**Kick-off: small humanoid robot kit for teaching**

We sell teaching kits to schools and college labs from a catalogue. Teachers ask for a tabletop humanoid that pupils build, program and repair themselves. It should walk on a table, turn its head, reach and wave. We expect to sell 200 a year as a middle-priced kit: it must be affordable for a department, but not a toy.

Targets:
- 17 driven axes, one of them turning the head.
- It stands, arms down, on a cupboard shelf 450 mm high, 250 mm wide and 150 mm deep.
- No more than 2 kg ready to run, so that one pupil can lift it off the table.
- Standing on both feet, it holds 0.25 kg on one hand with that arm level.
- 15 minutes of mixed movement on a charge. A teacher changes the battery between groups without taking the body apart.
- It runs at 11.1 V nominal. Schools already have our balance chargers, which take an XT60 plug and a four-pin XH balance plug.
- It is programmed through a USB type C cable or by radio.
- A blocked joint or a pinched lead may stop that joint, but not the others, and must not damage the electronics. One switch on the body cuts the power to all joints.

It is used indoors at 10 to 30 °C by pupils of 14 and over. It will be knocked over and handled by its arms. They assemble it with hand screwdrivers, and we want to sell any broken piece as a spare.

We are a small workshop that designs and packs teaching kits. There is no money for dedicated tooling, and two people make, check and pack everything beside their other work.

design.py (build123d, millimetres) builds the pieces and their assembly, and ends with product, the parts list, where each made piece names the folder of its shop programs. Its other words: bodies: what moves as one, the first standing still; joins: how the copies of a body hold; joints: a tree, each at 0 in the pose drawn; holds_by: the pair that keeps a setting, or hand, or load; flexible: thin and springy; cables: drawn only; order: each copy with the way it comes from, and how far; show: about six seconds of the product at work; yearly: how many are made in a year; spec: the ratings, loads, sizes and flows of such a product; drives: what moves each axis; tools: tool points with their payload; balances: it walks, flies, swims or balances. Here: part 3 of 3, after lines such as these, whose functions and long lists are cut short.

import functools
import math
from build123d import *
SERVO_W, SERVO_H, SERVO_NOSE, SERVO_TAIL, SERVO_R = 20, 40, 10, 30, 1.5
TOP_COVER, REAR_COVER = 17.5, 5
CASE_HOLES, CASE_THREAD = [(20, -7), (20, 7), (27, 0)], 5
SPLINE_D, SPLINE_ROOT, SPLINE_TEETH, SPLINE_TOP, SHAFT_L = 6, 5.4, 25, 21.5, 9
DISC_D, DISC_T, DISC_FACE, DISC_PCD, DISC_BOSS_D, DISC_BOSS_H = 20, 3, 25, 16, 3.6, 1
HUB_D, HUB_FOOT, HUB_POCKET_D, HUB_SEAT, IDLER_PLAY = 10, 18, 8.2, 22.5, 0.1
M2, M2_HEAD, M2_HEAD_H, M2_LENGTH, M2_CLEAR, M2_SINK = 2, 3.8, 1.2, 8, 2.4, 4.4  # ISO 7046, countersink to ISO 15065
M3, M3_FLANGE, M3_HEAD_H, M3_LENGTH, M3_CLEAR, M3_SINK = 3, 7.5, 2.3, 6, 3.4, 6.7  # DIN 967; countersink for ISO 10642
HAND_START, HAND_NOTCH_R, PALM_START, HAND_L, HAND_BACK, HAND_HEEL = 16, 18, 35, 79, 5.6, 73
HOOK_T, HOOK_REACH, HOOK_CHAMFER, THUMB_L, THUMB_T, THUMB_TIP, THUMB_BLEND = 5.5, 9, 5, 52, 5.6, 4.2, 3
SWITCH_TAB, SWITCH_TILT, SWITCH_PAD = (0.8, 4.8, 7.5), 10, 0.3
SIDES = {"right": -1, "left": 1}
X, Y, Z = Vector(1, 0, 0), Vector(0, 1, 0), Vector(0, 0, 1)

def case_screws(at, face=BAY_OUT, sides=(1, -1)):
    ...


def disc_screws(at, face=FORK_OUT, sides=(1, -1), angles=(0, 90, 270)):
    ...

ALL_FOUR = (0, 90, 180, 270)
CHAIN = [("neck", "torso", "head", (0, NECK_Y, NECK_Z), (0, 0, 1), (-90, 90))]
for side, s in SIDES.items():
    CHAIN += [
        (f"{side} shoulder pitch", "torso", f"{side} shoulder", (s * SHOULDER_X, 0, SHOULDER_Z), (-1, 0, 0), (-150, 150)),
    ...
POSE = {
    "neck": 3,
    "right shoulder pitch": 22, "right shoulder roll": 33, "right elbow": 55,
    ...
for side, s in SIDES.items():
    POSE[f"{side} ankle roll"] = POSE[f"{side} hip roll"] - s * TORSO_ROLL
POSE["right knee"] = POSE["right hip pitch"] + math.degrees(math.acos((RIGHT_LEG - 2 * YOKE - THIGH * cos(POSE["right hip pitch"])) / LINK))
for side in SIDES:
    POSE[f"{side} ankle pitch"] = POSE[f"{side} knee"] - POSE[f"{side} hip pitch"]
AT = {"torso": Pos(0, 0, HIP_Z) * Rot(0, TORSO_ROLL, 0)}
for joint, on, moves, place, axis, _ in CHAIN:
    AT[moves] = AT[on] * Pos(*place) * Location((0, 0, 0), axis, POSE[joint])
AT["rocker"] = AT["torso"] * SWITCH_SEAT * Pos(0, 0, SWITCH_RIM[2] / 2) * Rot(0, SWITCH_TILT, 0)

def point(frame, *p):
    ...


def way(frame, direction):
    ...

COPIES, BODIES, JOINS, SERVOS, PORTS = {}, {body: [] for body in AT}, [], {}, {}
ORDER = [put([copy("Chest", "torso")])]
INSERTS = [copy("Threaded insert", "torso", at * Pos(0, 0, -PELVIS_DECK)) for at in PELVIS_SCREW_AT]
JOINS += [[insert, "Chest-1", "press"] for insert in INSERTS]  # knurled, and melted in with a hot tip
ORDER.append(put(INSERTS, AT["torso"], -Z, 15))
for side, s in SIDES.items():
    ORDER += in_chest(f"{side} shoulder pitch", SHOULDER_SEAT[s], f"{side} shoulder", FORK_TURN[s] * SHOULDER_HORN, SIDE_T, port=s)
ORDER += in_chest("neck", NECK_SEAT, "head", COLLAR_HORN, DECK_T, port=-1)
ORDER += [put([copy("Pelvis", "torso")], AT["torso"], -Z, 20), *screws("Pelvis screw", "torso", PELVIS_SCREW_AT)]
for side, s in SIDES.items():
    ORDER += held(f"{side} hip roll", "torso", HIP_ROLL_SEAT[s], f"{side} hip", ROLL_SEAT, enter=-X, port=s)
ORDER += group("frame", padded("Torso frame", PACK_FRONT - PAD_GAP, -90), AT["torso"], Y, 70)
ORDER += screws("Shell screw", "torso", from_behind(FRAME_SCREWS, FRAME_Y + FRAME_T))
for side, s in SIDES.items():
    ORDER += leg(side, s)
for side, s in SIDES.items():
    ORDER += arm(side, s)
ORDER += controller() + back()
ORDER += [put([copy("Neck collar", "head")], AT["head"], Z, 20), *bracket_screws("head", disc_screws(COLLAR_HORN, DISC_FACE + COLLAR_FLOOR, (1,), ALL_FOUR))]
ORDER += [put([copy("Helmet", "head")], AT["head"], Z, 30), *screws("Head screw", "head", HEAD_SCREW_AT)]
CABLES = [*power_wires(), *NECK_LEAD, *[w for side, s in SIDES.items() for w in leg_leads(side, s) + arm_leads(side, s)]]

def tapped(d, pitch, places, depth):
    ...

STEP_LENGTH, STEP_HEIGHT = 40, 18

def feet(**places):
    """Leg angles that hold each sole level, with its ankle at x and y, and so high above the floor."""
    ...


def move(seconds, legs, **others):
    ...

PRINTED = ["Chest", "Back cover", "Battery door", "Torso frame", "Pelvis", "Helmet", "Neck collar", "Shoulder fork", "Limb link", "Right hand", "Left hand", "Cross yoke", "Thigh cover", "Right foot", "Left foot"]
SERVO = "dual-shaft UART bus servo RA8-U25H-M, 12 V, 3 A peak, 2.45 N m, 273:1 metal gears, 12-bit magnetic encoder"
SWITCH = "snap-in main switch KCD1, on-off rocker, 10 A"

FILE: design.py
ARM_LEVEL = {"after": {"right shoulder roll": 90 - POSE["right shoulder roll"]}}
FIRST = {"right elbow": ARM_LEVEL, "right hip roll": ARM_LEVEL}
DISC_THREADS = tapped(M2, 0.4, disc_screws(Pos(), DISC_FACE, (1,), ALL_FOUR), DISC_T + DISC_BOSS_H)

product = {
    "name": "Printed bus-servo humanoid kit, 17 axes",
    "yearly": 200,
    "pieces": {
        **{name: {"folder": name.lower().replace(" ", "_"), "material": "PETG", "finish": "#f1f2ee plastic"} for name in PRINTED},
        "Controller board": {"folder": "controller_board", "material": "FR4", "finish": "green plastic"},
        # The servo's 63 g with its discs: the top cover's grams include the gears, the green anodised middle's the motor and driver
        "Servo top cover": {"bought": SERVO, "material": "PA6-GF30", "finish": "black plastic", "grams": 21, "threads": tapped(M2, 0.4, case_screws(Pos(), SERVO_H / 2, (1,)), CASE_THREAD + 1)},
        "Servo middle case": {"bought": SERVO, "material": "aluminium 6063-T6", "finish": "#58b873 paint", "grams": 31.4},
        "Servo rear cover": {"bought": SERVO, "material": "PA6-GF30", "finish": "black plastic", "grams": 5,
                             "threads": tapped(M2, 0.4, case_screws(Pos(), SERVO_H / 2, (-1,)), REAR_COVER) + tapped(M3, 0.5, [Rot(180, 0, 0) * Pos(0, 0, HUB_SEAT)], M3_LENGTH + 1)},
        "Servo output": {"bought": SERVO, "material": "brass C360", "finish": "brass", "grams": 1.6, "threads": tapped(M3, 0.5, [Pos(0, 0, SPLINE_TOP)], M3_LENGTH + 1)},
        "Servo horn": {"bought": "round servo horn 20 mm, 25 teeth", "material": "aluminium 6061-T6", "finish": "black paint", "grams": 2.7, "threads": DISC_THREADS},
        "Idler disc": {"bought": "servo idler disc 20 mm", "material": "PA6-GF30", "finish": "black plastic", "grams": 1.2, "threads": DISC_THREADS},
        "Centre screw": {"bought": "DIN 967 M3x6 pan head screw with collar, cross recess, locking patch", "material": "bolt steel 23MnB4", "finish": "blackened steel", "grams": 0.8,
                         "threads": [{"male": True, "d": M3, "pitch": 0.5, "from": [0, 0, 0], "to": [0, 0, -M3_LENGTH]}]},
        "Bracket screw": {"bought": "ISO 7046 M2x8 countersunk screw, cross recess, locking patch", "material": "bolt steel 23MnB4", "finish": "blackened steel", "grams": 0.2,
                          "threads": [{"male": True, "d": M2, "pitch": 0.4, "from": [0, 0, -M2_HEAD_H], "to": [0, 0, -M2_LENGTH]}]},
        "Pelvis screw": {"bought": "ISO10642 M3x6", "finish": "blackened steel"},  # with a locking patch
        "Door screw": {"bought": "ISO10642 M3x12", "finish": "blackened steel"},
        "Threaded insert": {"bought": "INSERT M3x3"},
        "Shell screw": {"bought": "TAPPING 2.9x9.5", "finish": "blackened steel"},
        "Board screw": {"bought": "TAPPING 2.2x6.5", "finish": "blackened steel"},
        "Head screw": {"bought": "TAPPING 2.2x9.5", "finish": "blackened steel"},
        "Bus plug": {"bought": "PHR-3 plug, 3 pins at 2.0, 2 A, crimped on its lead", "material": "PA6", "finish": "black plastic", "grams": 0.2},
        "Bus socket": {"bought": "B3B-PH-K board socket, 3 pins at 2.0, 2 A, tinned brass pins", "material": "PA6", "finish": "white plastic", "grams": 0.3},
        "Switch plug": {"bought": "PHR-2 plug, 2 pins at 2.0, 2 A, crimped on its lead", "material": "PA6", "finish": "white plastic", "grams": 0.15},
        "Switch socket": {"bought": "B2B-PH-K board socket, 2 pins at 2.0, 2 A, tinned brass pins", "material": "PA6", "finish": "white plastic", "grams": 0.2},
        "Cable tie": {"bought": "cable tie 2.5 x 100, nylon, 80 N", "material": "pa66", "finish": "black plastic", "grams": 0.3, "flexible": True},
        "Battery socket": {"bought": "XT60 board socket, 30 A, 60 A peak, brass pins", "material": "PA6", "finish": "yellow plastic", "grams": 3.3},
        "Battery plug": {"bought": "XT60 plug with sheath, 30 A, 60 A peak", "material": "PA6", "finish": "yellow plastic", "grams": 3.7},
        "Balance plug": {"bought": "XHP-4 plug, 4 pins at 2.5, on the pack's balance lead", "material": "PA6", "finish": "white plastic", "grams": 0.4},
        "Battery": {"bought": "lithium polymer battery pack 3S, 11.1 V, 1000 mAh, 25 A, 50 A peak, with protection board, thermistor and balance lead", "material": "foil pouch, lithium polymer", "finish": "blue plastic", "grams": 95},
        "Battery pad": {"bought": "self-adhesive EVA foam pad 16 x 14 x 8", "material": "foam", "finish": "black rubber", "grams": 0.1},
        "Tab receptacle": {"bought": "insulated flat receptacle 4.8 x 0.8, brass, 15 A, crimped on its wire", "material": "PA6", "finish": "blue plastic", "grams": 0.7},
        "Switch housing": {"bought": SWITCH, "material": "pa66", "finish": "red plastic", "grams": 3},
        "Switch rocker": {"bought": SWITCH, "material": "pa66", "finish": "red plastic", "grams": 1},
    },
    "bodies": BODIES,
    "joins": JOINS,
    "joints": [
        *[{"name": joint, "type": "hinge", "on": first, "moves": moves, "at": list(AT[moves].position), "axis": list(way(AT[moves], axis)), "range": [end - POSE[joint] for end in ends], **FIRST.get(joint, {})}
          for joint, first, moves, _, axis, ends in CHAIN],
        {"name": "main switch", "type": "hinge", "on": "torso", "moves": "rocker", "at": list(AT["rocker"].position), "axis": list(way(AT["rocker"], Y)), "range": [-2 * SWITCH_TILT, 0], "holds_by": ["Switch rocker-1", "Switch housing-1"]},  # by the unit's own over-centre spring
    ],
    # Stall torque is the servo's own rating. Speed, continuous torque, current, gearing and mass are those of its 8.4 V sister
    "drives": [{"joint": joint, "by": [case, output], "rated": 0.88, "peak": 2.45, "speed": 306, "brake": False} for joint, (_, _, case, output) in SERVOS.items()],

    "tools": [{"on": f"{side.title()} hand-1", "at": list(point(AT[f"{side} forearm"], 0, 0, HOOK_T - HAND_L)), "payload_kg": 0.25} for side in SIDES],
    "balances": True,  # it walks by stored poses, without a tilt sensor, and sags when switched off
    # Rails: battery 11.1 V (9.0 to 12.6), 25 A, 50 A peak -> XT60 -> 25 A blade fuse -> two MOSFETs -> servo rail, 18.3 A with all 17 servos at continuous torque.
    #        The main switch, which is the stop, holds the MOSFETs on with 1 mA; off, or with its lead broken, the rail is dead.
    #        3.3 V, 0.5 A from a step-down converter on the servo rail: radio module and bus buffers.
    #        USB feeds the converter alone, through a diode, on the bench.
    #        The pack is taken out and charged on a balance charger; the robot has no charging socket.
    # Each servo holds its driver and encoder, and takes ground, 12 V and the half-duplex signal by a 22 AWG lead of its own from the board's socket of its joint's name.
    # No plug carries a second servo's current: 1.08 A at continuous torque on 2 A contacts, and 3 A only until the servo's stall guard acts, as its own socket is sold for.
    # Each of the 17 branches has a 1.5 A resettable fuse, which holds 1.2 A when warm and trips on a lasting stall or a pinched lead, so that only that joint goes slack,
    # and a resistor in its signal wire, so that 12 V there reaches nothing else.
    "cables": CABLES,
    "order": ORDER,  # a lead that goes round a web is laid before its servo is screwed home
    "show": [
        move(1.1, feet(right=(-38, 0, 0), left=(38, 0, 0)), neck=-50, right_shoulder_pitch=90, right_shoulder_roll=15, right_elbow=0, left_shoulder_pitch=0, left_shoulder_roll=45, left_elbow=35),
        move(0.7, feet(right=(-7, -5, 0), left=(69, -5, 0)), neck=0, right_shoulder_pitch=20, right_shoulder_roll=85),
        move(0.5, feet(left=(69, -20, STEP_HEIGHT))),
        move(0.5, feet(left=(69, -5 - STEP_LENGTH, 0))),
        move(0.9, feet(right=(-72, STEP_LENGTH - 5, 0), left=(4, -5, 0)), neck=45, right_shoulder_pitch=-20, right_shoulder_roll=45, right_elbow=35, left_shoulder_pitch=20, left_shoulder_roll=85, left_elbow=0),
        move(0.5, feet(right=(-72, 10, STEP_HEIGHT))),
        move(0.5, feet(right=(-72, -5, 0))),
        move(1.0, feet(right=(-38, 0, 0), left=(38, 0, 0)), neck=0, right_shoulder_pitch=0, right_shoulder_roll=125, right_elbow=-60, left_shoulder_pitch=0, left_shoulder_roll=125, left_elbow=-95),
        {"move": {joint: 0 for joint in POSE}, "seconds": 1.2},
    ],
    "spec": {"grams": 1750, "volts": 11.1},
}
